**Kick-off memo: HPLC well-plate autosampler module**

Drug and food laboratories run long sample series overnight and want them injected without an operator. We need an autosampler module for our liquid chromatograph stack: 2,000 a year, at a factory cost of 2,500 euros or less.

**Samples.** Two microplates (127.8 × 85.5 mm, 14 to 48 mm high, 96 or 384 wells) and ten 2 ml vials (12 × 32 mm), visible with the module shut.

**Injection.** Up to 100 µl, settable in steps of 0.1 µl or finer, into a stream at 400 bar. The stream may be interrupted for 0.2 s at most. From leaving a sample to being ready to inject: 8 s, washing apart. Wetted parts meet water, methanol, acetonitrile and THF.

**The stack.** Footprint 345 × 435 mm, as its neighbours; height up to 225 mm; mass up to 18 kg. The module above stands on four ring feet with 12.4 mm holes, 139 mm either side of the centreline, 32 and 423 mm behind the front face, with 60 N on each. It must not slide off. Its leaks drip 34 mm right of the centreline, 20 mm behind the front. The front must open fully under it. An optional cooler below blows air up through a 30 mm opening, 45 mm left and 125 mm behind the front.

**Safety.** 100 to 240 V mains, 200 W at most, IEC 61010-1. Opening the module must stop whatever could pierce a hand. The top must not come off while the mains plug is in. Leaks are caught and reported.

**Means.** We are an instrument maker with an assembly hall, a machine shop and a sheet-metal shop. Regular suppliers mould, cast, forge, extrude, sinter, print, stamp, plate, wind springs and populate boards; catalogue parts are open to us.

# The design

**What the brief turns into**

400 bar is 40 MPa, and it acts on every part between pump and column. Piercing a cap takes about 10 N (assumed), and holding the vial down while the needle leaves takes up to 8 N, so the needle's drive sees 18 N. Two plates and ten vials in one layer need a tray of 151 × 195 mm. The chassis is 317 × 404 mm inside, so samples get the front left, a sampling unit 150 mm wide the front right, and drives and electronics the rear.

**Move the needle, not the samples**

A fixed needle over a moving tray is mechanically simple. But the samples span 128 × 157 mm, so the tray would sweep about 280 × 350 mm and leave no room for the sampling unit. The samples stand still.

The needle then needs X, Z and a way to move front to back. A third linear slide would bring more rods, bushes and a screw. A 100 mm arm on a vertical pivot covers the same depth with one shaft in two ball bearings. The cost aim settles it: the arm. The price is that some pairs of X and angle lead into a wall or the sampling unit, and the controller must bar them. The sixth vial also lies within 0.1 mm of the end of the 180 mm X travel.

**Guides and screws for three axes**

- **X.** Two 10 mm rods stand 120 mm apart. The 18 N acts up to 237 mm ahead of them: 18 × 237 / 120 = 36 N on each, which bends a 284 mm span by less than 0.2 mm. About 1.5 kg moves: 3 N at 2 m/s², plus friction. A 0.26 N m stepper on a screw of 8 mm lead is rated 60 N at 120 mm/s.
- **Z.** A belt hoist would drop the carriage when power fails, so Z has a screw of 4 mm lead; that it holds without current is still to be shown. The bushes stand 64 mm apart under a load 190 mm ahead; at a friction of 0.15 their drag adds 16 N, so the screw must push with about 34 N. The drive is rated 40 N, 60 N peak. That is the tightest of the three.
- **Angle.** A spur stage 17:51 and a belt stage 16:48 give 9:1. From 0.12 N m that is 1.08 N m before losses; the rating is 0.6 N m at 180°/s, for an arm of about 0.1 kg.

**Pressing a thin needle tight**

At 40 MPa the liquid can push on the needle's whole 1.13 mm² with 45 N. We press with 70 N, 62 MPa on the same area. Z cannot do this: it is rated 40 N, and bush drag would nearly double the push. A separate lock presses straight down above the needle. Its 2 mm lead screw works through a 10 N/mm spring set to 55 N, and 1.5 mm of overtravel adds 15 N, so a small error in height changes the force little.

The needle is 1.2 mm outside and 0.3 mm inside. 53 mm long, welded at the top and held in its seat, it buckles at about 140 N (π² × 193,000 × 0.101 / 37.1²), twice the lock's 70 N. At 0.8 mm it would buckle at 27 N, less than the 31 N that the same pressure would ask of it. The seat is PEEK, which withstands water, methanol and acetonitrile; THF may swell it a little, which is to be tested.

**Drawing 100 µl, then holding 400 bar**

A 3.2 mm sapphire plunger has 8.04 mm², so 12.5 mm of stroke draws 100 µl. Pressure gives 322 N and the return spring about 40 N; the drive is rated 500 N. A 5 mm plunger would need 785 N. Belt 20:60 and an M8 × 1 spindle give 1,200 half steps per millimetre, or 0.007 µl a step.

**Switching within 0.2 s**

We buy the 400 bar six-port valve; lapped ceramic faces are a trade of their own. Turning it takes an estimated 2 N m. A crank of 12.7 mm in a slotted lever turns 180° into 60°, with a ratio of 2.7 in mid-stroke. A bare 0.52 N m stepper would give 1.4 N m. With a 5.18:1 planetary gearbox the drive is rated 2.5 N m at 400°/s: 60° in 0.15 s. The crank pin is a hardened dowel and the lever 17-4PH, because the pin touches the slot along a line.

**A steel capillary that follows the arm**

The loop is 2 m of 0.5 × 0.3 mm tube in 316 and holds 141 µl. Between wall and carriage it forms a spring of 7.5 turns, 44 mm across. Stretched by 181 mm it sees 75,000 × 0.5 × 181 / (π × 7.5 × 44²) = 149 MPa of shear. Four turns under the pivot, 427 mm of tube, take the swing of ±135° with 193,000 × 0.25 × 2.36 / 427 = 267 MPa of bending; the loop's fatigue life is to be tested.

**A door under a stack**

On a fixed hinge the raised door would end 35 mm inside the module above. So it first draws forward 37 mm on two arms and then swings 180°, to stand 2 mm in front of that module. Torque hinges hold it at any angle.

Ribs under the top cover pass the feet's load to the steel top plate, whose front edge has folded flanges. Two studs, 12 mm across and 1.2 mm high, enter the rear feet above and locate the stack.

**Leaks, cold air and the mains plug**

A funnel catches drips from above and leads them to a polypropylene pan, whose floor falls to a self-heated thermistor and an outlet. Regular waste has its own well, so the sensor stays dry in normal use. The cooler's air passes under the tray base and up through slots. A lever locks the top cover's strap; to free it, the lever must swing across the mains inlet, which a plug prevents.

**Processes at 2,000 a year**

- Covers, doors and tray: moulded PC-ABS, 2.5 mm walls, mostly 1° of draft.
- Chassis, rear panel, top plate: 1 mm galvanised sheet, punched or laser cut and folded, without press tools.
- Carriage, arm, sampling body: die cast aluminium, with bearing and guide seats machined. Milling the carriage from solid would start from over 3 kg.
- X slide, transport back, head housing: sawn from extrusions, which already carry the section.
- Fans and main board lie in two expanded polypropylene halves that also form the air ducts and save brackets.

Motors, encoders, screws, rods, bearings, belts, valve, wash pump and supply are catalogue parts.

**Power and leads**

One 24 V supply feeds everything through a 4 A fuse. A flat flex rolls along to the slide and parts there into tails for carriage and arm. A ribbon serves the sampling unit. Each door has two Hall switches; through gates, without firmware, they stop X, Z, angle and lock.

**Assembly and service**

Transport and sampling unit are built on the bench, lowered into the chassis and screwed from below. Supply, foam, board, tray base and pan follow, then the top plate with the door, and the covers last. Tray base and pan have plugs of their own and come out alone.

**Check against the brief**

- Samples: met, every place is reached, the sixth vial with almost no X travel to spare, though its neck forgives 2 mm. The needle's union sits 3 mm up inside the hollow arm. Flush below the arm it would stop the pusher 3 mm sooner, and the needle would end 5 mm above the tray's deck in a plate of 48 mm. As it is, the screws of the needle's clamp come down to such a plate 47.3 mm after the pusher's foot, and the tip starts 1.5 mm above the foot's underside: 48 − (47.3 − 1.5) = 2.2 mm above the deck.
- View: met in layout when looking down through the front and side windows; their clear openings start above the top of a flat plate. The panes are smoke-tinted and nothing lights the tray; if a trial shows too little, they must be clear.
- 100 µl and 0.1 µl steps: met, 0.007 µl a step; accuracy to be tested.
- 400 bar: to be proof-tested; lock and plunger drive have the force for it.
- Interruption: 0.15 s at rated speed; ramps to be tested.
- 8 s: Z up 1 s, X 1.5 s, angle 1.5 s, Z down to the seat 0.4 s and lock 1.1 s make 5.5 s at rated speeds; ramps and detours to be tested.
- Footprint: met, 345 × 435 mm. Height: met, 201.2 of 225 mm, over the studs. Mass: met, 15.5 of 18 kg.
- Stack: feet located and drips caught; 60 N a foot, and the sideways push that lifts one over its stud, to be tested. Door opening: met in layout, with 2 mm to the module above; the play of arms and hinges is to be tested.
- Cooling: air path provided, effect to be tested.
- Power: met, 24 V × 4 A = 96 W, which leaves 104 W of the 200 for the supply's losses.
- Interlock and plug lock: met in layout for every drive that could pierce a hand. Without current, Z's screw may let the needle sink: its slope, 4 / (π × 7) = 0.18, exceeds a friction of 0.15. Nut preload and motor detent must be shown to hold it, or Z needs a brake.
- Leaks: one at the needle's fitting can run along the clamp onto the tray, unseen by the sensor; the clamp's inner end must be closed. Leak alarm and IEC 61010-1 to be tested.
- Solvents: the high-pressure path suits, except that the PEEK seat and its fitting's PEEK ferrule are to be tested with THF. The wash pump's tube and the polypropylene waste parts are to be tested with THF. Missed at the tray: its PC-ABS does not suit, so spills must be wiped up. Before release, tray and tray base must change to polypropylene and join the test with THF. Still to be worked out are the mould sizes and the tray's play, as polypropylene shrinks by 1 to 2% and the rails leave 0.2 mm a side, and the hold of magnets, sensors and code label, as common glue does not grip it. The model still lacks this change.
- Cost: not costed; all parts and assembly must be priced against the 2,500 euros. Swinging arm, extrusions, foam and catalogue drives serve it.

Neither X nor Z has a brake. A hard knock can shift them, and the module must then home again.

design.py (build123d, millimetres) builds the pieces and their assembly, and ends with product, the parts list, where each made piece names the folder of its shop programs. Its other words: bodies: what moves as one, the first standing still; joins: how the copies of a body hold; joints: a tree, each at 0 in the pose drawn; stops: copies that meet at the end of a range; loops: pins that close a linkage; couples: gears, screws, belts and cables; followers: pushed along until they touch; springs: their two ends; cables: drawn only; order: each copy with the way it comes from, and how far; show: about six seconds of the product at work; along: threaded on before the wire is fixed; yearly: how many are made in a year; spec: the ratings, loads, sizes and flows of such a product; drives: what moves each axis; tools: tool points with their payload. Part 1 of 5:

FILE: design.py
"""Well-plate autosampler of a liquid chromatograph: cabinet, X-Z-theta needle arm, sampling unit and electronics."""
import math
from functools import cache

from build123d import *


def polar(r, angle, centre=(0, 0)):
    return centre[0] + r * math.cos(math.radians(angle)), centre[1] + r * math.sin(math.radians(angle))


def square(pitch, centre=(0, 0)):
    return [(centre[0] + a * pitch / 2, centre[1] + b * pitch / 2) for a in (-1, 1) for b in (-1, 1)]


# ---------------------------------------------------------------- sizes: cabinet
WALL, DRAFT = 2.5, 1  # mouldings
CORNER_R, UPRIGHT_R, ROOT_R = WALL / 2, 1.8, 0.6  # inside corners: wall to floor, wall to wall, and the roots of ribs
SHUT_OFF = 3  # the lean of a notch's sides, along which the mould's halves meet
HALF, FRONT, REAR, HEIGHT = 172.5, -220, 215, 200
BAND_HALF, BAND_FRONT, BAND_REAR = 162.5, -209, 214
RECESS_HALF, RECESS_R = 62.5, 78
RECESS_LIP_H, RECESS_LIP_STEP = 1.8, 0.7  # the rim of the upper recess is set back
FOOT_H, BASE_TOP, TOP_RIM = 2, 17, 185.3
SIDE_Z = (17.3, 184.8)  # lower and upper edge of the doors and side covers
SIDE_FRONT, DOOR_BACK = -206, -207
SEAM_Y, SEAM_Z, SEAM = 176, 33, 0.8  # between the side door and the left cover
SIDE_BLEND, SIDE_NICKS = 3, (-134, 76)  # the upper edge of the side panels, and two small notches in the side door's
WINDOW_Z, WINDOW_RIGHT, WINDOW_REAR = (54, 148), 62.5, -18
VIEW_Z, VIEW_X, VIEW_Y = (66, 146), (-151, 57), (-190, -23)  # clear openings behind the panes
MULLION_X = (-143, -138)
PANE_GAP = 0.4
VENT_FIRST, VENT_PITCH, VENT_W, VENT_ROOT, VENTS, LONG_VENTS = 23, 8, 4, 3.8, 22, range(4, 13)
LEFT_SCREWS, LEFT_SCREW_X = [(-161, 25), (-32, 25)], -163.5
LEFT_PEGS = [(183.6, 60), (183.6, 140)]
RIGHT_PEGS = [(y, z) for y in (-170, 170) for z in (40, 160)]
SOCKET_HOLE, SOCKET_FLANGE = 8, 1.8  # the grommets that take the pegs
SIDE_MAGNETS = [(-180, 170), (20, 170), (150, 170), (150, 50), (-74, 173)]  # the last is the flag of the side door's sensors
REAR_NOTCH_Z = [23, *[127 + 8.3 * k for k in range(7)]]
LINER_Y = (-211, -209)
LINER_SCREWS = [(x, 174) for x in (-162, -95, 95, 162)] + [(x, 28) for x in (-162, 0, 162)]
DOOR_MAGNETS = [(-156, 100), (151, 100), (150.5, 33)]  # two catches, and at the lower edge the flag of the door's sensors
HINGES_X, HINGE_Y, HINGE_Z, DOOR_PULL = (-132, 108), -202.5, 178, 37  # the raised door stands 2 in front of a module above
DOOR_ARM_W, DOOR_ARM_Z, DOOR_ARM_STEP, DOOR_ARM_END, TAIL_Z = 16, (167.7, 171.2), -115, -24, 186.8
BARREL_D, HINGE_SHAFT_D, HINGE_SHAFT_L, KNUCKLE_D = 7, 4, 10, 11.4  # the torque hinges
CAM_L, CAM_R, CAM_GAP, CAM_RAMP = 22, 2, 0.3, 40  # a finger of the door on a ramp of each guide
GUIDE_SCREWS = [(x, y) for x in (-13.5, 13.5) for y in (-120, -40)]
CLIP_Y, CLIP_Z, CLIP_EYE = (-90, 120), 170, 4.1
STUDS, STUD_D, STUD_H = [(-139, 203), (139, 203)], 12, 1.2  # they enter the rear feet of the next module of the stack, and locate it
FEET, FOOT_D, FOOT_HOLE = [(x, y) for x, rear in STUDS for y in (-188, rear)], 20, STUD_D + 0.4  # rings
STACK_LOAD = 60  # newtons on each foot of the modules above
BASE_SCREWS = [(-100, -160), (147, -170), (-120, -25), (120, -25), (-120, 100), (110, 100)]
BASE_SCREW_Z = FOOT_H + 2.7
BUTTON_X, BUTTON_Z, BUTTON_L, BUTTON_STROKE = -140, 10.8, 16.5, 3
PIPE_W, PIPE_H, PIPE_Y = 6, 3, (-217, 95)
STATUS_X, STATUS_Z, STATUS_W, STATUS_H = 143, 193.5, 11, 4
STRIP_X, STRIP_Z, LABEL_X, LABEL_Z, FILM = (-150, -79), (186, 198), (97, 149), (5, 14), 0.25
TYPE_LABEL_X, TYPE_LABEL_Z = (-110, -9), (13, 70)
DRAIN_X, DRAIN_Z = 34, 11.5
FUNNEL_AT, INNER_Z = (36, -195), (179, 181)
INNER_SCREWS = [(-60, -186), (60, -186)]
WASH_WAY, PUMP_WAY, COLUMN_WAY = (53, -202.5), (46.5, -202.5), (24, -201)  # notches behind the door for the wash tube and the stack's two capillaries
AIR_INLET, AIR_INLET_D = (-45, -95), 30  # for the cooled air of a thermostat below

# ---------------------------------------------------------------- sizes: chassis
SHEET, BEND_R, COLLAR_H = 1, 1, 1.1
FLOOR, CHASSIS_HALF, CHASSIS_Y, LID = 8, 159.5, (-200, 206), 194
CHASSIS_EDGE, CHASSIS_NOTCH = -197, (58, -173)
LID_SCREWS, LID_TAB = [(-151, -181), (-151, -138), (151, -181)], 22
SIDE_OPENING, POST_X = (-191, -12, 36, 156), (-151, 145)
RIVETS = [(198, 25), (198, 100), (198, 165)]
BOARD_TOP, BOARD_T, PORT_Z = 143, 1.6, 149.3
DSUBS = [(121.5, 15), (82.5, 9), (39, 9)]  # thermostat, remote, RS-232: place and pins
DSUB_SHELL, DSUB_PITCH = {9: 17, 15: 25.3}, {9: 25, 15: 33.3}  # IEC 60807-3 shells E and A
CAN_X, DC_X, CONFIG_X = (12.7, -7.5), (-56, -69), -128.5
INLET_AT, SUPPLY_SCREWS = (-136, 34.5), [(21, 42), (-119, 42)]
CARD_X, CARD_Z, CARD_SCREWS = (-71.5, 79), (162, 190), [(-67, 179.5), (74.5, 179.5)]
CARD_LIP, CARD_LIP_Z = (-57, 64.5), 163
EDGE_BREAK = 0.3  # on the cut edges of chassis and rear panel that a hand meets
CARD_T = 1.2  # the slot cover's sheet, stiff enough to be tumbled
SAFETY_SCREW, SAFETY_SWING, SAFETY_Y, EARTH_STUD = (-150, 78), 14, 210.1, (0, 95)
STRAP_X, STRAP_T, STRAP_SCREW = -160.3, 1.5, (-154.5, 208.8)
TONGUES_X = (-110, 110)
LAMP_BOARD_SCREWS, LAMP_BOARD_Z, LAMP_AT = [(133, -181), (133, -159)], 185, (STATUS_X - 3.5, -195)
# A door's flag gives 17 mT at both Hall switches, which need 12 at most. They let go when it is 8 further off, or 17 at their lowest limit: 3 to 7 degrees of the front door.
FRONT_FLAG, SIDE_FLAG, FLAG_ROOM, DOOR_BOARD_SCREWS = DOOR_MAGNETS[-1], SIDE_MAGNETS[-1], 16, [(0, 14), (0, 36)]
FRONT_BOARD_SCREWS = [(FRONT_FLAG[0], FRONT_FLAG[1] + along) for _, along in DOOR_BOARD_SCREWS]
SIDE_BOARD_SCREWS = [(SIDE_FLAG[0] + along, SIDE_FLAG[1]) for _, along in DOOR_BOARD_SCREWS]
SHORT_STANDOFF, DOOR_LEAD_CLIPS = 5, [(10, 177), (-140, 177)]

# ---------------------------------------------------------------- sizes: transport
# The slide and the carriage have x = 0 at the theta pivot; the arm has its origin on the pivot and points along +x.
PIVOT_X, PIVOT_Y, THETA = -54, -90, 42
X_TRAVEL, Z_TRAVEL, THETA_TRAVEL, ARM_R = (-112, 68), 60, 135, 100
PLATE_T, LEFT_PLATE_X, RIGHT_PLATE_X = 6, -150, 134  # inner faces of the end plates
ROD_D, X_RODS, X_SPINDLE, X_MOTOR = 10, [(56, 45), (56, 165)], (56, 105), (106, 105)
BACK_Y, BACK_PORTS, PLATE_FEET_Y = 70, [(75, 28), (75, 100), (75, 172)], (10, 72)
PLATE_FEET = [(x, y) for x in (LEFT_PLATE_X - PLATE_T / 2, RIGHT_PLATE_X + PLATE_T / 2) for y in PLATE_FEET_Y]
BACK_WINDOW, BACK_HOLES = (-112, 135, 38, 14), [(-120, 158), (-120, 115), (28, 158)]
SLIDE_X, SLIDE_WEB, SLIDE_FRONT, LOW_SHELF, TOP_SHELF = (-31, 65), (42, 46), (2, -1), (25, 31.5), (186, 192)
SLIDE_WAY, X_HOME = (44, 136, 8, 31), 40  # the window passes a flat cable of 20 ways with its plug
Z_RODS, Z_SPINDLE, Z_MOTOR = [(-23, 10), (56, 10)], (-7, 22), (28, 22)
DECK, SKIRT_Z, GUIDE_Z, HUB_TOP = (165, 169), 155, 95, 175
MODULE, PINION_TEETH, GEAR_TEETH, CLUSTER_TEETH, THETA_TEETH = 0.8, 17, 51, 16, 48
THETA_MOTOR, HUB = Z_MOTOR, (0, PIVOT_Y)
CLUSTER = (THETA_MOTOR[0], THETA_MOTOR[1] - MODULE * (PINION_TEETH + GEAR_TEETH) / 2)
GEAR_Z, THETA_BELT_Z, PULLEY_TOP = (171.3, 176.2), 180, 184.5
ARM_Z, CARRIER_TOP, NOSE_TOP = (141, 151), 154, 157
THETA_FLAG, FLAG_D, FLAG_TOP = (35, -8.5), 5, 161  # a post of bare metal, 1.4 under the theta sensor
PUSHER_SENSOR, PUSHER_FLAG_T, PUSHER_FLAG_Y = (ARM_R - 12.5, -2.6, 158.5), 0.5, -6.6  # the flag stands 1.4 before the sensor
THETA_HOME = tuple(Vector(THETA_FLAG).rotate(Axis.Z, -90 - THETA_TRAVEL) + Vector(HUB))[:2]
VANE_R, THETA_SIDE = 29, (0, PIVOT_Y + 26)  # a vane on the arm lies under this sensor while the arm points to the left
CARRIAGE_CLIP, LOOP_WAY, CLIP_EYE_AT, CLIP_T = (63, -14), (7, -54), 6, 1.6
COIL_TURNS, COIL_R, COIL_Y, LOOP_SLEEVE_D = 7.5, 22, 16.5, 1.6  # the sample loop between carriage and wall, and the 1/16 inch sleeves at its ends
WALL_CLIP = (CARRIAGE_CLIP[1], DECK[1] + CLIP_T - 2 * COIL_R - Z_TRAVEL / 2 - CLIP_EYE_AT)  # the coil lies level at half the Z travel
FLANGE_SCREWS = [polar(9, a) for a in (60, 180, 300)]
CARRIER_SCREWS, CLAMP_SCREWS = [(55, 0), (78, 0)], [(ARM_R - 11, s * 7.6) for s in (-1, 1)]
PUSHER_RODS, PUSHER_Z, PUSHER_STROKE, PUSHER_SPRING_TOP = [(ARM_R, -7.4), (ARM_R, 7.4)], (85, 88), 48, 155
SPRING_POCKET_D, SPRING_POCKET_WALL, ROD_GUIDE_D, ROD_GUIDE_L = 6.4, 1, 4.4, 7  # each pusher spring ends in a pocket of the carrier, round its rod's guide
NEEDLE_D, NEEDLE_BORE, NEEDLE_TIP, NEEDLE_LAND = 1.2, 0.3, 86.5, 0.6  # buckles at 140 N in its seat
UNION_AF, UNION_L, UNION_NEEDLE = 7.94, 17, 14  # 5/16 inch across flats
UNION_TOP = ARM_Z[0] + 3  # up inside the hollow arm, so that the needle gets to the bottom of plates 48 high
UNION_Z = UNION_TOP - UNION_AF / 2
BELT_PITCH, BELT_W, BELT_LAND, BELT_BACK, PULLEY_TEETH, PULLEY_MID = 2, 6, 0.254, 0.376, 20, 10.5  # GT2
X_LEAD, Z_LEAD, LOCK_LEAD, NUT_PITCH, NUT_FLANGE = 8, 4, 2, 16, 3.5
TENSIONER_L, TENSIONER_PEG, PEG_D, NECK_D, HOOK_Z, ROLLER_D = 16, 22.5, 2.6, 1.5, 3.5, 9
TENSION_SPRING = dict(outer=5, wire=0.6, length=25.5)  # over its hooks; 0.83 N/mm, stretched by 7
MOTORS = {17: dict(side=42.3, length=34, pitch=31), 14: dict(side=35, length=28, pitch=26)}  # NEMA frames
MOTOR_SHAFT, REAR_SHAFT, MOTOR_PILOT, MOTOR_THREAD = 22, 7, 22, 4.5

# ---------------------------------------------------------------- sizes: sampling unit
BULKHEAD, BULKHEAD_T, RIB_Y, PAD_Y, TUBE_END = -125, 3.5, -114, -87, -71
SEAT = polar(ARM_R, THETA - 90, (PIVOT_X, PIVOT_Y))
FLUSH = (SEAT[0], SEAT[1] + 25.5)
SEAT_BLOCK_Z, CUP_FLOOR, SEAT_H, SEAT_DROP = (40, 54), 2, 8.75, 24
SEAT_SPIGOT, SEAT_THREAD, SEAT_SET_Z, CUP_DRAIN = 8.5, 6, 50, polar(9, -45)
FLUSH_H, FLUSH_SPIGOT, FLUSH_WELL, WASH_DIP = 18, 16.5, 32, 31  # the needle goes 29 into a vial
SEAT_BLOCK_SCREWS = [(x, 44) for x in (11, 20)]
VALVE, CRANK_DROP, VALVE_TURN, LEVER_Y = (44, 53), 22, 60, (-111, -108)
CRANK, CRANK_R, CRANK_Y = (VALVE[0], VALVE[1] - CRANK_DROP), CRANK_DROP * math.tan(math.radians(VALVE_TURN / 2)), (-105, -97)
VALVE_SCREWS, VALVE_PLATE_SCREWS = [(VALVE[0] + s * 12, VALVE[1]) for s in (-1, 1)], [(14, 24), (74, 24), (74, 48)]
GEARBOX_D, GEARBOX_L, GEARBOX_PILOT, GEARBOX_SCREW_R, GEARBOX_THREAD = 42, 32.5, 25, 16, 8  # the flange of a planetary gearbox of size 42
GEARMOTOR_L, GEARMOTOR_SHAFT_D, GEARMOTOR_FLAT = GEARBOX_L + 48, 8, 3
VALVE_PORTS = {n: polar(8.5, a) for n, a in zip(range(1, 7), (-30, 30, 90, 150, 210, 270))}
SWITCHES = [(VALVE[0] + s * 15, 42.5) for s in (-1, 1)]
SWITCH_SCREWS = [(x + k * 4.75, z) for x, z in SWITCHES for k in (-1, 1)]
METER, METER_MOTOR, METER_TEETH, METER_STROKE = (124, 117), (124, 163.2), 60, 12.5  # 100 microlitres in 15,000 half steps
METER_SCREWS = [(METER[0] + s * 21, METER[1]) for s in (-1, 1)]
HOUSING_L, HEAD_D, HEAD_L, HEAD_SCREW_R, PLUNGER_D = 36, 32, 24, 11.5, 3.2
HEAD_INLET, HEAD_OUTLET, HEAD_PILOT = 10, 19, 2  # the guide ring stands in both housing and head, and centres them
NUT_D, NUT_L, NUT_Y, NUT_PIN, BALL_D, BALL_DEPTH = 20, 32, -123, 28, 10, 0.95
METER_BEARING_Y, METER_SPINDLE_Y, METER_SENSOR_Y = -73.5, -101, -101.5
PUMP, GROMMET = (114, 62), (68, 112)
PUMP_SCREWS = [(PUMP[0], PUMP[1] + s * 21) for s in (-1, 1)]
LOCK_SPINDLE, LOCK_MOTOR, LOCK_STROKE, LOCK_Z, LOCK_T = (41, -160), (71, -160), 27, 160, 3
LOCK_SPRING_L, LOCK_SQUEEZE, LOCK_GIVE, LOCK_NUT_PITCH = 12.5, 1.5, 2.5, 20
BRACKET_X, BRACKET_FRONT, BRACKET_Z, BRACKET_STEP = (29, 89), -186, (90, 102), (53, 96.5)
BRACKET_SCREWS, LOCK_COVER_SCREWS = [(37, 96), (48, 96)], [(35, 96), (82, 93.3)]
RAIL_X, RAIL_Z, RAIL_H, BLOCK_Z = 42, (104, 164), 10, 147
RAIL_SCREWS = [(RAIL_X, RAIL_Z[0] + 10 + 20 * k) for k in range(3)]
LOCK_FLAG, SENSOR_PAD = (59, BLOCK_Z + 3), 6  # the flag passes 1.4 before the sensors
LOCK_SENSORS = [LOCK_FLAG, (LOCK_FLAG[0], LOCK_FLAG[1] - LOCK_STROKE)]
BLOCK_SCREWS = [(RAIL_X + a * 7.5, BLOCK_Z + b * 5) for a in (-1, 1) for b in (-1, 1)]
UNIT_BOARD_SCREWS, UNIT_FEET = [(x, z) for x in (90, 148) for z in (24, 72)], [(10, -100), (90, -100), (138, -100)]

# ---------------------------------------------------------------- sizes: tray, leak pan and electronics
TRAY_X, TRAY_Y, TRAY_Z, TRAY_STEP, TRAY_TOP = (-154.7, -3.3), (-205, -10), (20, 35), 50, 70
TRAY_BEVEL = 1.3  # the tray's rim clears the round corners of its base
TRAY_BASE_SCREWS, TRAY_KEY = [(x, y) for x in (-125, -25) for y in (-135, -45)], (-40, -182)
TRAY_MAGNET, TRAY_MAGNET_D, TRAY_MAGNET_T, MAGNET_SKIN = (-60, 27.5), 10, 4, 1.2
TRAY_CODE_X, TRAY_CODE_Z = (-120, -80, -45), 60
MICROPLATE, PLATES, WELL_PITCH = (127.8, 85.5), [(-88, -146.8), (-88, -57.2)], 9  # ANSI/SLAS 1-2004 and 4-2004
PLATE_POCKET, PLATE_WALL_H, PLATE_LEAD_IN = (128.6, 86.3), 14, 3.5
VIAL_D, VIAL_H, VIALS = 12, 32, [(-12, -175 + 16.5 * k) for k in range(10)]
PAN_SCREWS, CHIMNEY, LEAK_SENSOR, WASTE_WELL = [(15, -140), (125, -185)], (86, FUNNEL_AT[1]), (45, -163), (12, -190)
SUPPLY_X, SUPPLY_Y, SUPPLY_TOP = (-152, 28), (112, 205), 72
FOAM_HALF, FOAM_Y, MAIN_FAN, MAIN_FAN_Z, EXHAUST_FAN = 154, (86, 204), (-60, 148), 105, (100, 38)
BOARD_HALF, BOARD_Y, FOAM_TONGUE_Y = 150, (92, 204), 168
MAIN_PLUG_Y, MAIN_PLUGS = 100, {"supply": -130, "slide": -96, "main fan": -60, "side door": -36, "lamp": -6, "door": 10, "x motor": 36, "x encoder": 58, "exhaust fan": 82, "unit": 117}
UNIT_PLUGS = {"main": (119, 34), "valve": (94, 48), "lock": (101, 68), "pump": (119, 68), "metering": (136, 68),
              "switches": (105, 55), "lock sensors": (120, 55), "metering sensor": (133, 55), "tray": (113, 47.5), "leak": (131, 47.5)}
DOOR_PLUG, LAMP_PLUG = (0, 45), (133, -150)


# ---------------------------------------------------------------- features
# An outline is a list of corners (u, v) or (u, v, radius). Square to X, u and v are y and z; to Y, x and z; to Z, x and y.
WAYS = {s + a: Vector(*(float(s + "1") * (a == b) for b in "XYZ")) for s in "+-" for a in "XYZ"}
INCH_10_32, PORT_DEPTH = 4.83, 5  # the 10-32 UNF coned port for 1/16 inch capillary
PORT_CONE, PORT_SOCKET, PORT_SOCKET_L = (3.4, 2), 1.6, 4.5  # the ferrule's cone ends in a small step above the tube's socket
CONES = {"cone": 90, "seal": 60, "taper": 40}  # a countersink, the needle in its seat, a ferrule in its port
SLOPES = {kind: 1 / math.tan(math.radians(angle / 2)) for kind, angle in CONES.items()}
PITCH = {2: 0.4, 3: 0.5, 4: 0.7, INCH_10_32: 0.794, 6: 1, 8: 1}
DRILL_POINT, LEAD_IN = 140, 0.3
PRESS, SLIDING, BONDED = 0.04, 0.02, 0.03  # a rod's interference or play, and the gap for retaining compound round a bearing's outer ring


def point(axis, level, u, v):
    return {"X": (level, u, v), "Y": (u, level, v), "Z": (u, v, level)}[axis]


def rect(u0, u1, v0, v1, r=0):
    return [(u0, v0, r), (u1, v0, r), (u1, v1, r), (u0, v1, r)]


def about(u, v, w, h, r=0):
    return rect(u - w / 2, u + w / 2, v - h / 2, v + h / 2, r)


def corners(outline):
    """Each corner with its radius, the directions in and out, and the angle that it turns to the left."""
    spots = [Vector(*c[:2]) for c in outline]
    for k, c in enumerate(outline):
        a, b = (spots[k] - spots[k - 1]).normalized(), (spots[(k + 1) % len(spots)] - spots[k]).normalized()
        yield spots[k], c[2] if len(c) > 2 else 0, a, b, math.atan2(a.cross(b).Z, a.dot(b))


def inset(outline, by):
    """The outline moved inward."""
    hand, moved = math.copysign(1, sum(c[4] for c in corners(outline))), []
    for p, r, a, b, turn in corners(outline):
        q = p + Vector(-a.Y - b.Y, a.X + b.X) * (hand * by / (1 + a.dot(b)))
        moved.append((q.X, q.Y, r and max(r - by * math.copysign(1, turn * hand), 0.2)))
    return moved


def face(axis, level, outline):
    at, runs = lambda p: point(axis, level, p.X, p.Y), []
    for p, r, a, b, turn in corners(outline):
        reach = r * math.tan(abs(turn) / 2)
        runs.append((p - a * reach, p + (b - a).normalized() * r * (1 / math.cos(turn / 2) - 1) if r else None, p + b * reach))
    edges = []
    for (start, middle, end), (onward, _, _) in zip(runs, runs[1:] + runs[:1]):
        if middle is not None:
            edges.append(Edge.make_three_point_arc(at(start), at(middle), at(end)))
        if (onward - end).length > 1e-6:
            edges.append(Edge.make_line(at(end), at(onward)))
    return Face(Wire(edges))


def pad(axis, start, end, *outlines, draft=0, mode=Mode.ADD):
    """Outlines extruded along an axis. Their sizes hold at start; draft narrows them toward end."""
    lean = abs(end - start) * math.tan(math.radians(draft))
    if draft:
        add([Solid.make_loft([face(axis, start, o).outer_wire(), face(axis, end, inset(o, lean)).outer_wire()], ruled=True) for o in outlines], mode=mode)
    else:
        extrude([face(axis, start, o) for o in outlines], amount=end - start, dir=WAYS["+" + axis], mode=mode)


def pocket(axis, start, end, *outlines, draft=0):
    pad(axis, start, end, *outlines, draft=draft, mode=Mode.SUBTRACT)


def rounded(outline, r=UPRIGHT_R):
    """The outline with no corner tighter than r."""
    return [(*c[:2], max([r, *c[2:]])) for c in outline]


def edges_at(shape, axis, level):
    return [e for e in shape.edges() if all(abs((e @ t).dot(WAYS["+" + axis]) - level) < 1e-4 for t in (0, 0.3, 0.7))]


def nearest(shape, at):
    return min(shape.edges(), key=lambda e: (e.center() - Vector(at)).length)


def hollow(axis, rim, floor, outline, draft=DRAFT, r=CORNER_R, mode=Mode.SUBTRACT):
    """A pocket whose walls meet its floor in a radius. The outline holds at the rim."""
    with BuildPart() as room:
        pad(axis, rim, floor, outline, draft=draft)
        fillet(edges_at(room, axis, floor), r)
    add(room.part, mode=mode)


def round_roots(builder, axis, level, r=ROOT_R):
    """Rounds the roots of the ribs or bosses that were last set on the face at that level."""
    fillet([e for e in edges_at(builder, axis, level) if e in builder.edges(Select.LAST)], r)


def frustum(at, way, d0, d1, length):
    place = Plane(at, z_dir=way)
    return Solid.make_cylinder(d0 / 2, length, place) if d0 == d1 else Solid.make_cone(d0 / 2, d1 / 2, length, place)


def boss(axis, start, end, d, *spots, draft=0, mode=Mode.ADD):
    """Round bosses along an axis, d across at start."""
    way, length = WAYS["+-"[end < start] + axis], abs(end - start)
    add([frustum(point(axis, start, *s), way, d, d - 2 * length * math.tan(math.radians(draft)), length) for s in spots or [(0, 0)]], mode=mode)


def bore(axis, start, end, d, *spots, draft=0):
    boss(axis, start, end, d, *spots, draft=draft, mode=Mode.SUBTRACT)


def turned(profile, inner=None):
    """A profile of (radius, z), from the lower end to the upper, revolved about Z."""
    closed = profile + (inner[::-1] if inner else [(0, profile[-1][1]), (0, profile[0][1])])
    revolve(face("Y", 0, closed), Axis.Z)


def folded(path, t=SHEET, r=BEND_R):
    """The section of a bent sheet: path is one face of it, and the metal lies to the left."""
    other = [Vector(*p) for p in path]
    near, far = [], []
    for k, p in enumerate(other):
        a = (p - other[k - 1]).normalized() if k else (other[1] - p).normalized()
        b = (other[k + 1] - p).normalized() if k < len(path) - 1 else a
        q, turn = p + Vector(-a.Y - b.Y, a.X + b.X) * (t / (1 + a.dot(b))), a.cross(b).Z
        near.append((p.X, p.Y, 0 if abs(turn) < 1e-9 else r + t * (turn > 0)))
        far.append((q.X, q.Y, 0 if abs(turn) < 1e-9 else r + t * (turn < 0)))
    return near + far[::-1]


def holes(kind, d, axis, start, end, *spots, through=False, cored=False):
    """Rows of a hole table. kind: drill, tap, ream, seat (bored, flat floor), sink (flat floor), or one of the cones."""
    return [dict(kind=kind, d=d, way="+-"[end < start] + axis, at=point(axis, start, *s), depth=abs(end - start), through=through, cored=cored) for s in spots or [(0, 0)]]


def port(axis, start, sign, *spots, thread=PORT_DEPTH):
    """Rows for a coned port: thread, the flat-bottomed socket of the tube's end, and the ferrule's cone."""
    floor = start + sign * (thread + 2 * PITCH[INCH_10_32])
    return (holes("tap", INCH_10_32, axis, start, start + sign * thread, *spots) + holes("sink", PORT_SOCKET, axis, floor, floor + sign * PORT_SOCKET_L, *spots)
            + holes("taper", PORT_CONE[0], axis, floor, floor + sign * (PORT_CONE[0] - PORT_CONE[1]) / 2 * SLOPES["taper"], *spots))


def pilot(h):
    """Diameter and full depth of the drill that goes ahead of a tap or a reamer."""
    if h["kind"] == "tap":
        return round((h["d"] - PITCH[h["d"]]) * 20) / 20, h["depth"] + 2 * PITCH[h["d"]]
    return (h["d"] - 0.2, h["depth"] + 0.6) if h["kind"] == "ream" else (h["d"], h["depth"])


def machined(table):
    """Cuts the holes of a table."""
    tools = []
    for h in table:
        at, way, d, kind = Vector(h["at"]), WAYS[h["way"]], h["d"], h["kind"]
        profile = [(d / 2 + LEAD_IN, 0), (d / 2, LEAD_IN)] if kind in ("ream", "seat") else [(d / 2, 0)]
        profile += [(d / 2 - h["depth"] / SLOPES.get(kind, math.inf), h["depth"])]
        core, deep = pilot(h)
        if kind in ("drill", "tap", "ream") and not h["through"]:
            profile += [(core / 2, h["depth"]), (core / 2, deep)] * (kind != "drill") + [(0, deep + core / 2 / math.tan(math.radians(DRILL_POINT / 2)))]
        else:
            profile += [(0, h["depth"])]
        tools.append(Solid.revolve(face("Y", 0, [(0, 0)] + profile), 360, Axis.Z).moved(Plane(at, z_dir=way).location))
    add(tools, mode=Mode.SUBTRACT)


def collars(axis, inner, way, *spots):
    """Drawn and tapped M3 collars on the sheet face at inner, rising that way."""
    boss(axis, inner, inner + way * COLLAR_H, 3 + SHEET, *spots)
    bore(axis, inner - way * SHEET, inner + way * COLLAR_H, 3, *spots)


def lean(length, draft=DRAFT):
    return length * math.tan(math.radians(draft))


# ---------------------------------------------------------------- cabinet
BAND = [(-BAND_HALF, BAND_FRONT, 3), (-RECESS_HALF, BAND_FRONT, 1), (0, BAND_FRONT + RECESS_R, RECESS_R), (RECESS_HALF, BAND_FRONT, 1),
        (BAND_HALF, BAND_FRONT, 3), (BAND_HALF, BAND_REAR, 3), (-BAND_HALF, BAND_REAR, 3)]
BAND_INSIDE = rounded(inset(BAND, WALL))
NOTCH_REACH = 5  # a notch is cut this far to either side of its wall's outer face


def notch(u, w, rim, root, draft=1.5, r=0):
    """A notch that opens from its root toward the rim of a wall."""
    flare = lean(abs(rim - root), draft)
    return [(u - w / 2, root, r), (u + w / 2, root, r), (u + w / 2 + flare, rim, 0), (u - w / 2 - flare, rim, 0)]


def across(level):
    return level - NOTCH_REACH, level + NOTCH_REACH


@cache
def base_skin():
    with BuildPart() as skin:
        pad("Z", BASE_TOP, FOOT_H, BAND, draft=DRAFT)
        fillet(skin.edges().group_by(Axis.Z)[0], 0.6)
        bore("Z", FOOT_H, BASE_SCREW_Z, 7, *BASE_SCREWS, draft=2)
        boss("Z", FOOT_H, FOOT_H - 0.5, FOOT_HOLE - 0.1, *FEET, draft=10)  # they centre the feet
    return skin.part


@cache
def base_notches():
    """The vents, and the ways of the power button, the leak outlet and the rear panel's air."""
    rim = BASE_TOP + 1
    with BuildPart() as notches:
        pad("X", *across(-BAND_HALF), *[notch(VENT_FIRST + k * VENT_PITCH, VENT_ROOT, rim, FOOT_H + WALL if k in LONG_VENTS else BASE_TOP - 5, SHUT_OFF) for k in range(VENTS)])
        pad("Y", *across(BAND_FRONT), notch(BUTTON_X, 20.6, rim, BUTTON_Z - 3.8, SHUT_OFF))
        pad("Y", BAND_FRONT + 10, BAND_FRONT + 32, notch(DRAIN_X, 8.4, rim, DRAIN_Z - 4.2, SHUT_OFF, 4.2))
        pad("Y", *across(BAND_REAR), notch(10.5, 273, rim, 11, SHUT_OFF))
    return notches.part


def make_base_cover():
    floor, seat = FOOT_H + WALL, FLOOR - SHEET
    with BuildPart() as cover:
        add(base_skin())
        hollow("Z", BASE_TOP, floor, BAND_INSIDE)
        add(base_notches(), mode=Mode.SUBTRACT)
        # bosses and ribs that carry the chassis
        boss("Z", floor, seat, 11.5, *BASE_SCREWS, draft=2)
        pad("Z", floor, seat, *[about(x, 8, 1.5, 350) for x in (-75, 75)], *[about(x, 4.5, 1.5, 401) for x in (-147, 147)], *[about(0, y, 294, 1.5) for y in (-150, -60, 60, 180)], draft=2)
        bore("Z", FOOT_H, BASE_SCREW_Z, 7, *BASE_SCREWS, draft=2)
        bore("Z", FOOT_H, seat, 4, *BASE_SCREWS)
        # a collar leads a thermostat's air up to the chassis
        boss("Z", floor, seat, AIR_INLET_D + 10, AIR_INLET, draft=2)
        bore("Z", seat, floor, AIR_INLET_D + 6.6, AIR_INLET, draft=2)
        bore("Z", FOOT_H, floor, AIR_INLET_D, AIR_INLET)
        # a key reaches the screws of the transport, the sampling unit, the tray base and the leak pan
        bore("Z", FOOT_H, floor, 8.4, *PLATE_FEET, *UNIT_FEET, *TRAY_BASE_SCREWS, *PAN_SCREWS)
    return cover.part


@cache
def top_skin():
    with BuildPart() as skin:
        pad("Z", TOP_RIM, HEIGHT, BAND, draft=DRAFT)
        fillet(skin.edges().group_by(Axis.Z)[-1], 0.6)
        boss("Z", HEIGHT, HEIGHT + STUD_H, STUD_D, *STUDS, draft=40)
    return skin.part


@cache
def top_notches():
    with BuildPart() as notches:
        pad("X", *across(-BAND_HALF), notch(-163.5, 10, TOP_RIM - 1, TOP_RIM + 1.2, SHUT_OFF))  # for a blade to lift it
        pad("Y", *across(BAND_REAR), notch(0, 308, TOP_RIM - 1, 190.5, SHUT_OFF))
    return notches.part


def make_top_cover():
    ceiling, inner = HEIGHT - WALL, BAND_HALF - WALL
    with BuildPart() as cover:
        add(top_skin())
        hollow("Z", TOP_RIM, ceiling, BAND_INSIDE)
        add(top_notches(), mode=Mode.SUBTRACT)
        bore("Z", ceiling, ceiling + STUD_H, STUD_D - 1, *STUDS, draft=60)
        with BuildPart(mode=Mode.SUBTRACT):
            pad("Z", TOP_RIM, TOP_RIM + RECESS_LIP_H, rect(1 - RECESS_HALF, RECESS_HALF - 1, FRONT, BAND_FRONT + RECESS_R), draft=SHUT_OFF)
            pocket("Z", TOP_RIM + RECESS_LIP_H, TOP_RIM, inset(BAND, RECESS_LIP_STEP), draft=3)
        # ribs that lie on the top plate, also under the feet of the next module; a boss for the strap, and four clips
        pad("Z", ceiling, LID + SHEET, *[about(x, 20, 1.5, 350) for x in (-90, 0, 90)], *[about(0, y, 280, 1.5) for y in (-100, 20, 140)], draft=2)
        under_feet = [shape for x, y in FEET for shape in (*[about(x * 1.02, y + dy, 27, 1.5) for dy in (0, 13 if y < 0 else -9)], about(x, y + (6 if y < 0 else -7), 1.5, 16))]
        pad("Z", ceiling + STUD_H, LID + SHEET, *under_feet, draft=2)
        boss("Z", ceiling, TOP_RIM, 5, STRAP_SCREW, draft=0.6)
        bore("Z", TOP_RIM, TOP_RIM + 8, 1.8, STRAP_SCREW, draft=0.5)
        pad("Z", TOP_RIM, CLIP_Z - 6, *[about(s * (inner + 0.95), y, 1.9, 14) for s in (-1, 1) for y in CLIP_Y], draft=0.6)
        for s in (-1, 1):
            bore("X", s * (inner - 1), s * BAND_HALF, CLIP_EYE, *[(y, CLIP_Z) for y in CLIP_Y])
            pocket("Y", CLIP_Y[0] - 8, CLIP_Y[1] + 8, [(s * inner, CLIP_Z - 3.5), (s * inner, CLIP_Z - 6), (s * (inner + 1), CLIP_Z - 6)])
        pocket("Y", BAND_FRONT - 1, BAND_FRONT + WALL + 1, about(STATUS_X, STATUS_Z, STATUS_W, STATUS_H))
    return cover.part


SIDE_LOBE = [(REAR - 15, SIDE_Z[0]), (REAR - 15, 13.5, 3), (REAR, 13.5, 6)]
RIGHT_SIDE = [(SIDE_FRONT, SIDE_Z[0], 1.5), *SIDE_LOBE, (REAR, SIDE_Z[1]), (SIDE_FRONT, SIDE_Z[1])]
LEFT_SIDE = [*RIGHT_SIDE[:-1], (SEAM_Y + SEAM / 2, SIDE_Z[1]), (SEAM_Y + SEAM / 2, SEAM_Z - SEAM / 2), (SIDE_FRONT, SEAM_Z - SEAM / 2, 1.5)]
SIDE_DOOR = [(SIDE_FRONT, SEAM_Z + SEAM / 2, 1.5), (SEAM_Y - SEAM / 2, SEAM_Z + SEAM / 2, 1.5), (SEAM_Y - SEAM / 2, SIDE_Z[1]), (SIDE_FRONT, SIDE_Z[1])]


def side_shape(hand, outline):
    with BuildPart() as skin:
        pad("X", hand * BAND_HALF, hand * HALF, outline, draft=DRAFT)
        fillet(skin.edges().group_by(Axis.X)[-(hand > 0)].sort_by(Axis.Z)[-1], SIDE_BLEND)
        fillet(skin.faces().sort_by(Axis.X)[-(hand > 0)].edges().sort_by(Axis.Z)[:-1], 1)
    return skin.part


@cache
def rear_notches(hand):
    """Air slots in the rear edge of a side cover"""
    with BuildPart() as notches:
        pad("Y", *across(REAR), *[[(hand * x, z) for z, x, _ in notch(level, 5, BAND_HALF - 1, HALF - 4, SHUT_OFF)] for level in REAR_NOTCH_Z])
    return notches.part


def pegs(hand, spots):
    """They plug into grommets in the chassis, so that the cover comes off from outside"""
    shoulder = hand * (CHASSIS_HALF + SOCKET_FLANGE)
    boss("X", hand * (HALF - WALL), shoulder, 6.8, *spots, draft=DRAFT)
    boss("X", shoulder, shoulder - hand * 5.3, 5.4, *spots, draft=0.6)
    bore("X", shoulder - hand * 5.3, hand * (HALF - WALL), 2.6, *spots, draft=0.5)


@cache
def right_skin():
    return side_shape(1, RIGHT_SIDE)


def make_right_cover():
    inner = HALF - WALL
    with BuildPart() as cover:
        add(right_skin())
        hollow("X", BAND_HALF, inner, rounded(inset(RIGHT_SIDE, WALL)))
        pad("X", inner, inner - 5, *[about(y, 101, 1.5, 150) for y in (-100, 0, 100)], draft=DRAFT)
        round_roots(cover, "X", inner)
        pegs(1, RIGHT_PEGS)
        add(rear_notches(1), mode=Mode.SUBTRACT)
    return cover.part


@cache
def left_skin():
    with BuildPart() as skin:
        add(side_shape(-1, LEFT_SIDE))
        bore("X", -HALF, LEFT_SCREW_X, 6.6, *LEFT_SCREWS, draft=DRAFT)
    return skin.part


def make_left_cover():
    inner = -HALF + WALL
    with BuildPart() as cover:
        add(left_skin())
        hollow("X", -BAND_HALF, inner, rounded(inset(LEFT_SIDE, WALL)))
        pad("X", inner, -CHASSIS_HALF, *[about(y, z, 11, 12.4, 2) for y, z in LEFT_SCREWS], draft=DRAFT)
        bore("X", -HALF, LEFT_SCREW_X, 6.6, *LEFT_SCREWS, draft=DRAFT)
        bore("X", -HALF, -CHASSIS_HALF, 3.4, *LEFT_SCREWS)
        pegs(-1, LEFT_PEGS)
        add(rear_notches(-1), mode=Mode.SUBTRACT)
    return cover.part


SIDE_PANE = rect(SIDE_FRONT - 1, WINDOW_REAR, *WINDOW_Z)
LEDGE_Z = (WINDOW_Z[0] - WALL, WINDOW_Z[1] + WALL)


def round_ledge(inside, end):
    """The inside of a door, less the ledge behind its pane, which runs from the door's first edge to end."""
    edge = inside[0][0]
    return rounded([*inside, (edge, LEDGE_Z[1]), (end, LEDGE_Z[1]), (end, LEDGE_Z[0]), (edge, LEDGE_Z[0])])


@cache
def side_door_skin():
    with BuildPart() as skin:
        add(side_shape(-1, SIDE_DOOR))
        pocket("X", -HALF, -HALF + WALL, SIDE_PANE, draft=DRAFT)
        pocket("X", -HALF, -HALF + 1.5, *[notch(y, 5, SIDE_Z[1] + 1, SIDE_Z[1] - 1.6) for y in SIDE_NICKS], draft=3)
    return skin.part


def make_side_door():
    inner, inside = -HALF + WALL, inset(SIDE_DOOR, WALL)
    with BuildPart() as door:
        add(side_door_skin())
        hollow("X", -BAND_HALF, inner + WALL, rounded(inside))
        hollow("X", -BAND_HALF, inner, round_ledge(inside, WINDOW_REAR + WALL))
        pocket("X", inner + WALL, inner, rect(*VIEW_Y, *VIEW_Z, 1), draft=3)
        # four magnets hold it on the steel chassis
        boss("X", inner, -CHASSIS_HALF, 9.6, *SIDE_MAGNETS, draft=DRAFT)
        bore("X", -CHASSIS_HALF, -CHASSIS_HALF - 3, 6.1, *SIDE_MAGNETS)
        bore("X", -CHASSIS_HALF - 3, inner, 5, *SIDE_MAGNETS, draft=DRAFT)
        pad("X", inner, inner + 5, *[about(y, 109, 1.5, 135) for y in (40, 110)], draft=DRAFT)
        round_roots(door, "X", inner)
    return door.part

def make_side_window():
    with BuildPart() as pane:
        pad("X", -HALF + WALL, -HALF, rect(SIDE_FRONT, WINDOW_REAR - PANE_GAP, WINDOW_Z[0] + PANE_GAP, WINDOW_Z[1] - PANE_GAP, 0.5), draft=DRAFT)
    return pane.part


@cache
def door_skin():
    with BuildPart() as skin:
        pad("Y", DOOR_BACK, FRONT, rect(-HALF, HALF, *SIDE_Z), draft=DRAFT)
        fillet(skin.edges().group_by(Axis.Y)[0].sort_by(Axis.Z)[-1], 5)
        fillet([e for e in skin.edges() if abs(e.center().X) > HALF - 1 and e.center().Y < DOOR_BACK - 1 and e.center().Z > SIDE_Z[0] + 1], 1.5)
        pocket("Y", FRONT, FRONT + WALL, rect(-HALF - 1, MULLION_X[0], *WINDOW_Z), rect(MULLION_X[1], WINDOW_RIGHT, *WINDOW_Z), draft=DRAFT)
        pocket("Y", FRONT, DOOR_BACK, rect(-HALF - 1, -HALF + WALL + 0.4, *WINDOW_Z), draft=0.6)  # the pane runs round the corner
        fillet(nearest(skin, (-HALF + WALL, FRONT + WALL, sum(WINDOW_Z) / 2)), CORNER_R + 0.2)
    return skin.part


def make_front_door():
    inner, inside = FRONT + WALL, inset(rect(-HALF, HALF, *SIDE_Z), WALL)
    with BuildPart() as door:
        add(door_skin())
        with BuildPart(mode=Mode.SUBTRACT) as room:
            pad("Y", DOOR_BACK, inner, inside, draft=DRAFT)
            fillet(room.edges().group_by(Axis.Y)[0].sort_by(Axis.Z)[-1], WALL)  # it follows the door's round top edge
            hollow("Y", DOOR_BACK, inner, round_ledge(inside, WINDOW_RIGHT + WALL), mode=Mode.INTERSECT)
        # over the ledge, as far as the post behind the corner pane
        hollow("Y", DOOR_BACK, inner + WALL, rect(-HALF + 2 * WALL + 0.1, WINDOW_RIGHT + 3 * WALL, LEDGE_Z[0] - 2 * WALL, LEDGE_Z[1] + 2 * WALL, UPRIGHT_R))
        pocket("Y", inner + WALL, inner, rect(VIEW_X[0], MULLION_X[0] - 1, *VIEW_Z, 1), rect(MULLION_X[1] + 1, VIEW_X[1], *VIEW_Z, 1), draft=3)
        pocket("Y", inner + WALL, inner, about(sum(MULLION_X) / 2, sum(VIEW_Z) / 2, 3, VIEW_Z[1] - VIEW_Z[0], 1), draft=3)
        boss("Y", inner, LINER_Y[0], 5, *LINER_SCREWS, draft=DRAFT)
        bore("Y", LINER_Y[0], inner, 1.8, *LINER_SCREWS, draft=0.5)
    return door.part


def make_front_window():
    with BuildPart() as pane:
        pad("Y", FRONT + WALL, FRONT, inset(rect(MULLION_X[1], WINDOW_RIGHT, *WINDOW_Z, 0.7), PANE_GAP), draft=DRAFT)
    return pane.part


def make_corner_window():
    z0, z1 = WINDOW_Z[0] + PANE_GAP, WINDOW_Z[1] - PANE_GAP
    with BuildPart() as pane:
        pad("Y", FRONT + WALL, FRONT, rect(-HALF + 0.2, MULLION_X[0] - PANE_GAP, z0, z1), draft=DRAFT)
        pad("Y", FRONT + WALL, DOOR_BACK, rect(-HALF + 0.2, -HALF + WALL + 0.2, z0, z1), draft=0.6)
        fillet(pane.edges().group_by(Axis.Y)[0].sort_by(Axis.X)[0], 1.5)
        fillet(nearest(pane, (-HALF + WALL, FRONT + WALL, (z0 + z1) / 2)), CORNER_R)
    return pane.part


FINGERS_X, LUGS_X = ([x + DOOR_ARM_W / 2 + out for x in HINGES_X] for out in (2.1, 7.8))
LINER_HOLES = [h for x in HINGES_X for h in holes("drill", HINGE_SHAFT_D - 0.1, "X", x + DOOR_ARM_W / 2, x + DOOR_ARM_W / 2 + HINGE_SHAFT_L, (HINGE_Y, HINGE_Z), through=True)]
LUG_SIDE = [(LINER_Y[1] - 1, HINGE_Z - 4), (HINGE_Y + 3.7, HINGE_Z - 4, 3.9), (HINGE_Y + 3.7, HINGE_Z + 4, 3.9), (LINER_Y[1] - 1, HINGE_Z + 4)]
FINGER_SIDE = [LUG_SIDE[0], (HINGE_Y + 4, HINGE_Z - 4), *[(HINGE_Y + CAM_L + CAM_R, HINGE_Z + s * (CAM_R - 0.1), CAM_R - 0.05) for s in (-1, 1)], (HINGE_Y + 4, HINGE_Z + 4), LUG_SIDE[-1]]


@cache
def liner_moulding():
    """The inner panel of the door. Two lugs hold each hinge's shaft, and the longer one is the finger that draws the arms as the door starts to swing"""
    front, back = LINER_Y
    with BuildPart() as liner:
        pad("Y", back, front, inset(rect(-HALF, HALF, *SIDE_Z, 4), WALL + 0.4), draft=2)
        pocket("Y", back, front, rect(-HALF, -HALF + 2 * WALL + 0.8, WINDOW_Z[0] - 4, WINDOW_Z[1] + 4), draft=-2)
        pad("Y", front, FRONT + 2 * WALL + 0.3, inset(rect(*VIEW_X, *VIEW_Z, 1), -2), draft=DRAFT)
        pocket("Y", FRONT + 2 * WALL, back, rect(*VIEW_X, *VIEW_Z, 1), draft=DRAFT)
        bore("Y", back, front, 2.6, *LINER_SCREWS)
        for places, side in ((FINGERS_X, FINGER_SIDE), (LUGS_X, LUG_SIDE)):
            for x in places:
                with BuildPart():
                    pad("Y", back, HINGE_Y + CAM_L + 4, about(x, HINGE_Z - 0.1, 3.6, 7.8), draft=0.6)
                    pad("X", x - 2, x + 2, side, mode=Mode.INTERSECT)
        pad("Y", back, HINGE_Y - 4, *[about(x, DOOR_ARM_Z[0] + 3.4, 14, 2.4) for x in HINGES_X], draft=DRAFT)  # the hanging door rests on its arms
        pad("Y", back, TRAY_Y[0] - 0.6, about(TRAY_KEY[0], TRAY_STEP - 8, 20, 1.6), draft=DRAFT)  # pushes the tray into its magnets' reach
        boss("Y", back, CHASSIS_Y[0], 9.6, *DOOR_MAGNETS, draft=DRAFT)
        round_roots(liner, "Y", back, (back - front) / 2)
        bore("Y", CHASSIS_Y[0], CHASSIS_Y[0] - 3, 6.1, *DOOR_MAGNETS)
        bore("Y", CHASSIS_Y[0] - 3, back, 5, *DOOR_MAGNETS, draft=DRAFT)
    return liner.part


def make_door_liner():
    with BuildPart() as liner:
        add(liner_moulding())
        machined(LINER_HOLES)
    return liner.part


DOOR_STOP_Y = CHASSIS_Y[0] + SHEET


def make_door_arm():
    """Draws out under the top cover, and keeps 130 of its length in the guide; at 180 degrees the door's top edge lands on its bar"""
    low, high = DOOR_ARM_Z
    block, neck, top, half = DOOR_STOP_Y + DOOR_PULL, HINGE_Y + 20, LID - 0.3, DOOR_ARM_W / 2
    flange, blend = 2, 1.2
    outline = [(HINGE_Y - 4, low, 2), (DOOR_ARM_STEP, low, 1.5), (DOOR_ARM_STEP, TAIL_Z, 0.8), (DOOR_ARM_END, TAIL_Z, 1.5), (DOOR_ARM_END, top, 1.5), (block, top, 1.5), (block, SIDE_Z[1], 0.3),
               (neck, SIDE_Z[1], 3), (neck, high, 2), (HINGE_Y + 4, high, 0.3), (HINGE_Y + 4, HINGE_Z, 1.5), (HINGE_Y - 4, HINGE_Z, 1.5)]
    core = [(neck + 3, high, 2), (DOOR_ARM_STEP - 3, high, 2), (DOOR_ARM_STEP - 3, TAIL_Z + flange, 4), (DOOR_ARM_END - 3, TAIL_Z + flange, 1.4), (DOOR_ARM_END - 3, top - flange, 1.4),
            (block + 3, top - flange, 1.4), (block + 3, SIDE_Z[1] - 3, 2), (neck + 3, SIDE_Z[1] - 3, 1.4)]
    with BuildPart() as arm:
        for s in (-1, 1):
            pad("X", 0, s * half, outline, draft=0.6)
        fillet(edges_at(arm, "X", -half) + edges_at(arm, "X", half), blend)  # it clears the round corners of its guide
        for s in (-1, 1):
            boss("X", 0, s * half, KNUCKLE_D, (HINGE_Y, HINGE_Z), draft=0.6)
        for s in (-1, 1):
            hollow("X", s * half, s * 1.4, core, r=blend)
            pocket("X", s * half, s * 1.4, about(HINGE_Y, high, 4, 2.6, 0.8), draft=DRAFT)
        bore("X", half, -half, BARREL_D - 0.06, (HINGE_Y, HINGE_Z))
    return arm.part


GUIDE_FLOOR, TAIL_FLOOR, GUIDE_FRONT = DOOR_ARM_Z[0] - 0.05, TAIL_Z - 0.05, -191
GUIDE_HALF, GUIDE_UNDER = DOOR_ARM_W / 2 + 0.2 + lean(LID - GUIDE_FLOOR, 0.6), TAIL_FLOOR - 1.5
RAMP_AT = polar(CAM_R + CAM_GAP, CAM_RAMP - 90, (HINGE_Y + CAM_L, HINGE_Z))
RAMP_FOOT, RAMP_CREST = polar(-20, CAM_RAMP, RAMP_AT), polar(7, CAM_RAMP, RAMP_AT)
GUIDE_RAMP = [RAMP_FOOT, RAMP_CREST, (RAMP_CREST[0] + 1, LID), (RAMP_FOOT[0], LID)]


@cache
def guide_skin():
    with BuildPart() as skin:
        for end, under in ((DOOR_ARM_STEP + 1, GUIDE_FLOOR - WALL), (DOOR_ARM_END - 0.2, GUIDE_UNDER)):
            pad("Z", LID, under, rect(-GUIDE_HALF - WALL, GUIDE_HALF + WALL, GUIDE_FRONT, end + WALL + 0.3), draft=0.6)
        fillet(min(edges_at(skin, "Z", GUIDE_UNDER), key=lambda e: e.center().Y), CORNER_R)
    return skin.part


def make_door_guide():
    """A trough under the top plate, shallow where the transport passes; its front edges are the ramp for the door's finger"""
    with BuildPart() as guide:
        add(guide_skin())
        boss("Z", LID, GUIDE_UNDER, 6.4, *GUIDE_SCREWS, draft=DRAFT)
        for end, floor in ((DOOR_ARM_STEP + 1, GUIDE_FLOOR), (DOOR_ARM_END, TAIL_FLOOR)):
            hollow("Z", LID, floor, rect(-GUIDE_HALF, GUIDE_HALF, GUIDE_FRONT - 4, end + lean(LID - floor, 0.6), 1.6), draft=0.6)
        pocket("X", -DOOR_ARM_W, DOOR_ARM_W, GUIDE_RAMP)
        bore("Z", LID, GUIDE_UNDER, 2.4, *GUIDE_SCREWS, draft=0.5)
    return guide.part


def make_inner_cover():
    """The dark floor of the upper recess, with a kerb behind the top cover's wall."""
    low, high = INNER_Z
    outline = [(-68, SIDE_FRONT, 1), (68, SIDE_FRONT, 1), (68, -180, 4), (30, -170, 20), (-30, -170, 20), (-68, -180, 4)]
    with BuildPart() as cover:
        pad("Z", low, TOP_RIM - 0.3, outline, draft=DRAFT)
        pocket("Z", TOP_RIM, high, [(-RECESS_HALF - 3, FRONT + 8), (RECESS_HALF + 3, FRONT + 8), (66, -181.5, 2), (30, -172, 18), (-30, -172, 18), (-66, -181.5, 2)], draft=DRAFT)
        boss("Z", high, LID, 6.4, *INNER_SCREWS, draft=DRAFT)
        bore("Z", LID, high, 2.4, *INNER_SCREWS, draft=0.5)
        bore("Z", high, low, 12, FUNNEL_AT)
        # tubes are laid in from the front with their fittings on; the wash tube clips into its keyhole
        pocket("Z", high, low, *[rect(x - w / 2, x + w / 2, SIDE_FRONT - 3, y + 1.5, 1.4) for (x, y), w in ((WASH_WAY, 3.6), (PUMP_WAY, 3))])
        bore("Z", high, low, 5, WASH_WAY)
    return cover.part


def make_funnel():
    """Catches what leaks from the module above; z = 0 is the face of the inner cover."""
    with BuildPart() as funnel:
        turned([(3.45, -12), (3.55, -6), (6.045, -2.6), (6.045, 0), (7, 0), (10, 2.8), (10, 3.8)], [(2.1, -12), (2.3, -5.4), (4.7, -2), (4.8, 0.5), (8.8, 3.8)])
    return funnel.part


STRIP, LABEL = about(0, 0, STRIP_X[1] - STRIP_X[0], STRIP_Z[1] - STRIP_Z[0], 1), about(0, 0, LABEL_X[1] - LABEL_X[0], LABEL_Z[1] - LABEL_Z[0], 1)


def make_name_strip():
    with BuildPart() as strip:
        pad("Z", 0, FILM, STRIP)
    return strip.part


def make_serial_label():
    with BuildPart() as label:
        pad("Z", 0, FILM, LABEL)
    return label.part


TYPE_LABEL = about(0, 0, TYPE_LABEL_X[1] - TYPE_LABEL_X[0], TYPE_LABEL_Z[1] - TYPE_LABEL_Z[0], 2)


def make_type_label():
    with BuildPart() as label:
        pad("Z", 0, FILM, TYPE_LABEL)
    return label.part


def make_power_button():
    """y = 0 is its face; the light pipe ends in it. The edge of the chassis backs it up against a hard push."""
    with BuildPart() as button:
        pad("Y", BUTTON_L, 0, about(0, 0, 20.2, 7.3, 0.8), draft=0.6)
        pocket("Y", BUTTON_L, 2, about(-6.7, 0, 3.8, 4.2, 0.5), about(6.7, 0, 3.8, 4.2, 0.5), draft=DRAFT)
        pocket("Y", BUTTON_L, 3, about(0, 0, PIPE_W + 0.4, PIPE_H + 0.4), draft=0.6)
        pocket("Y", 3, 0, about(0, 0, PIPE_W + 0.05, PIPE_H + 0.05))
    return button.part


def make_light_pipe():
    """Works the supply's switch and carries its lamp's light to the button."""
    with BuildPart() as pipe:
        pad("Y", 0, PIPE_Y[1] - PIPE_Y[0], about(0, 0, PIPE_W, PIPE_H))
    return pipe.part


SWITCH_RISE, PRISM_L = 6, 6


def make_coupler():
    """y = 0 is the end of the light pipe; the switch's lit plunger enters above it. The floors of two pockets are mirrors at 45 degrees, which turn its light down and into the pipe"""
    front, rear, middle = -6, PRISM_L + 3, PRISM_L / 2
    with BuildPart() as coupler:
        pad("Y", rear, front, rect(-4.8, 4.8, -2.7, SWITCH_RISE + 3.9, 0.5), draft=0.6)
        pocket("Y", front, -3, about(0, 0, PIPE_W + 0.3, PIPE_H + 0.15))
        pocket("Y", -3, 0, about(0, 0, PIPE_W + 0.05, PIPE_H + 0.05))
        pocket("Y", rear, PRISM_L, about(0, SWITCH_RISE, 3.94, 3.94))
        for mouth, way, z, high in ((front, 1, SWITCH_RISE, 4.2), (rear, -1, 0, PIPE_H + 0.2)):
            with BuildPart(mode=Mode.SUBTRACT):
                pad("Y", mouth, middle + way * middle, about(0, z, PIPE_W, high), draft=DRAFT)
                pocket("X", -PIPE_W, PIPE_W, [(middle - 4, z - 4), (middle + 4, z + 4), (middle + way * 4, z - way * 4)])
    return coupler.part


STATUS_PARTING = 6  # behind the cover's wall


def make_status_pipe():
    """y = 0 is its face; the slanted end turns the lamp's light forward."""
    with BuildPart() as pipe:
        for end in (0, 16):
            pad("Y", STATUS_PARTING, end, about(0, 0, STATUS_W - 0.05, STATUS_H - 0.05), draft=0.6)
        pocket("X", -STATUS_W, STATUS_W, [(16, -1.2), (16, 3), (11.8, 3)])
    return pipe.part


# ---------------------------------------------------------------- chassis
INNER_HALF, PANEL_Y = CHASSIS_HALF - SHEET, CHASSIS_Y[1] - SHEET
CLIP_BUMP = (2.6, 1.2)  # top and height of the bumps that the top cover's clips catch


def slots(axis, start, end, length, width, spots, upright=False):
    pocket(axis, start, end, *[about(*s, *((width, length) if upright else (length, width)), width / 2) for s in spots])


@cache
def chassis_blank():
    under, edge = FLOOR - SHEET, LID - 3
    with BuildPart() as chassis:
        pad("Y", CHASSIS_EDGE, CHASSIS_Y[1], folded([(-CHASSIS_HALF, edge), (-CHASSIS_HALF, under), (CHASSIS_HALF, under), (CHASSIS_HALF, edge)]))
        for x, y in LID_SCREWS:
            path = [(math.copysign(u, x), z) for u, z in ((CHASSIS_HALF, edge), (CHASSIS_HALF, LID), (144, LID))]
            pad("Y", y - LID_TAB / 2, y + LID_TAB / 2, folded(path if x > 0 else path[::-1]))
        # the corner posts carry the stack and take the door's catches; the tray passes under the left one, and the door's sensors look out under the right one
        pad("Z", FRONT_FLAG[1] + FLAG_ROOM / 2, 160, folded([(POST_X[1], CHASSIS_Y[0]), (CHASSIS_HALF, CHASSIS_Y[0]), (CHASSIS_HALF, CHASSIS_EDGE)]))
        pad("Z", 90, 184, folded([(-CHASSIS_HALF, CHASSIS_EDGE), (-CHASSIS_HALF, CHASSIS_Y[0]), (POST_X[0], CHASSIS_Y[0])]))
        pocket("Z", under, FLOOR, rect(-CHASSIS_NOTCH[0], CHASSIS_NOTCH[0], FRONT, CHASSIS_NOTCH[1]))
        bore("Z", under, FLOOR, AIR_INLET_D, AIR_INLET)
        pocket("X", -CHASSIS_HALF, -INNER_HALF, rect(*SIDE_OPENING))
        bore("X", -CHASSIS_HALF, -INNER_HALF, FLAG_ROOM, SIDE_FLAG)
        bore("X", -CHASSIS_HALF, -INNER_HALF, 4.2, *SIDE_BOARD_SCREWS)
        bore("X", CHASSIS_HALF, INNER_HALF, 4.2, WALL_CLIP)
        slots("X", -CHASSIS_HALF, -INNER_HALF, 28, VENT_W, [(VENT_FIRST + k * VENT_PITCH, 25.5) for k in range(VENTS - 2)], upright=True)
        bore("X", -CHASSIS_HALF, -INNER_HALF, SOCKET_HOLE, *LEFT_PEGS)
        bore("X", CHASSIS_HALF, INNER_HALF, SOCKET_HOLE, *RIGHT_PEGS)
        bore("X", -CHASSIS_HALF, CHASSIS_HALF, 3.1, *RIVETS)
        bore("Z", under, FLOOR, 3.4, *PLATE_FEET, *TRAY_BASE_SCREWS, *PAN_SCREWS)
        bore("Z", under, FLOOR, 4.5, *UNIT_FEET, EARTH_STUD)
        bore("Y", CHASSIS_Y[0], CHASSIS_Y[0] + SHEET, 6, (151, 60), (151, 130))
        bore("Y", CHASSIS_Y[0], CHASSIS_Y[0] + SHEET, 4.2, *FRONT_BOARD_SCREWS)
    return chassis.part
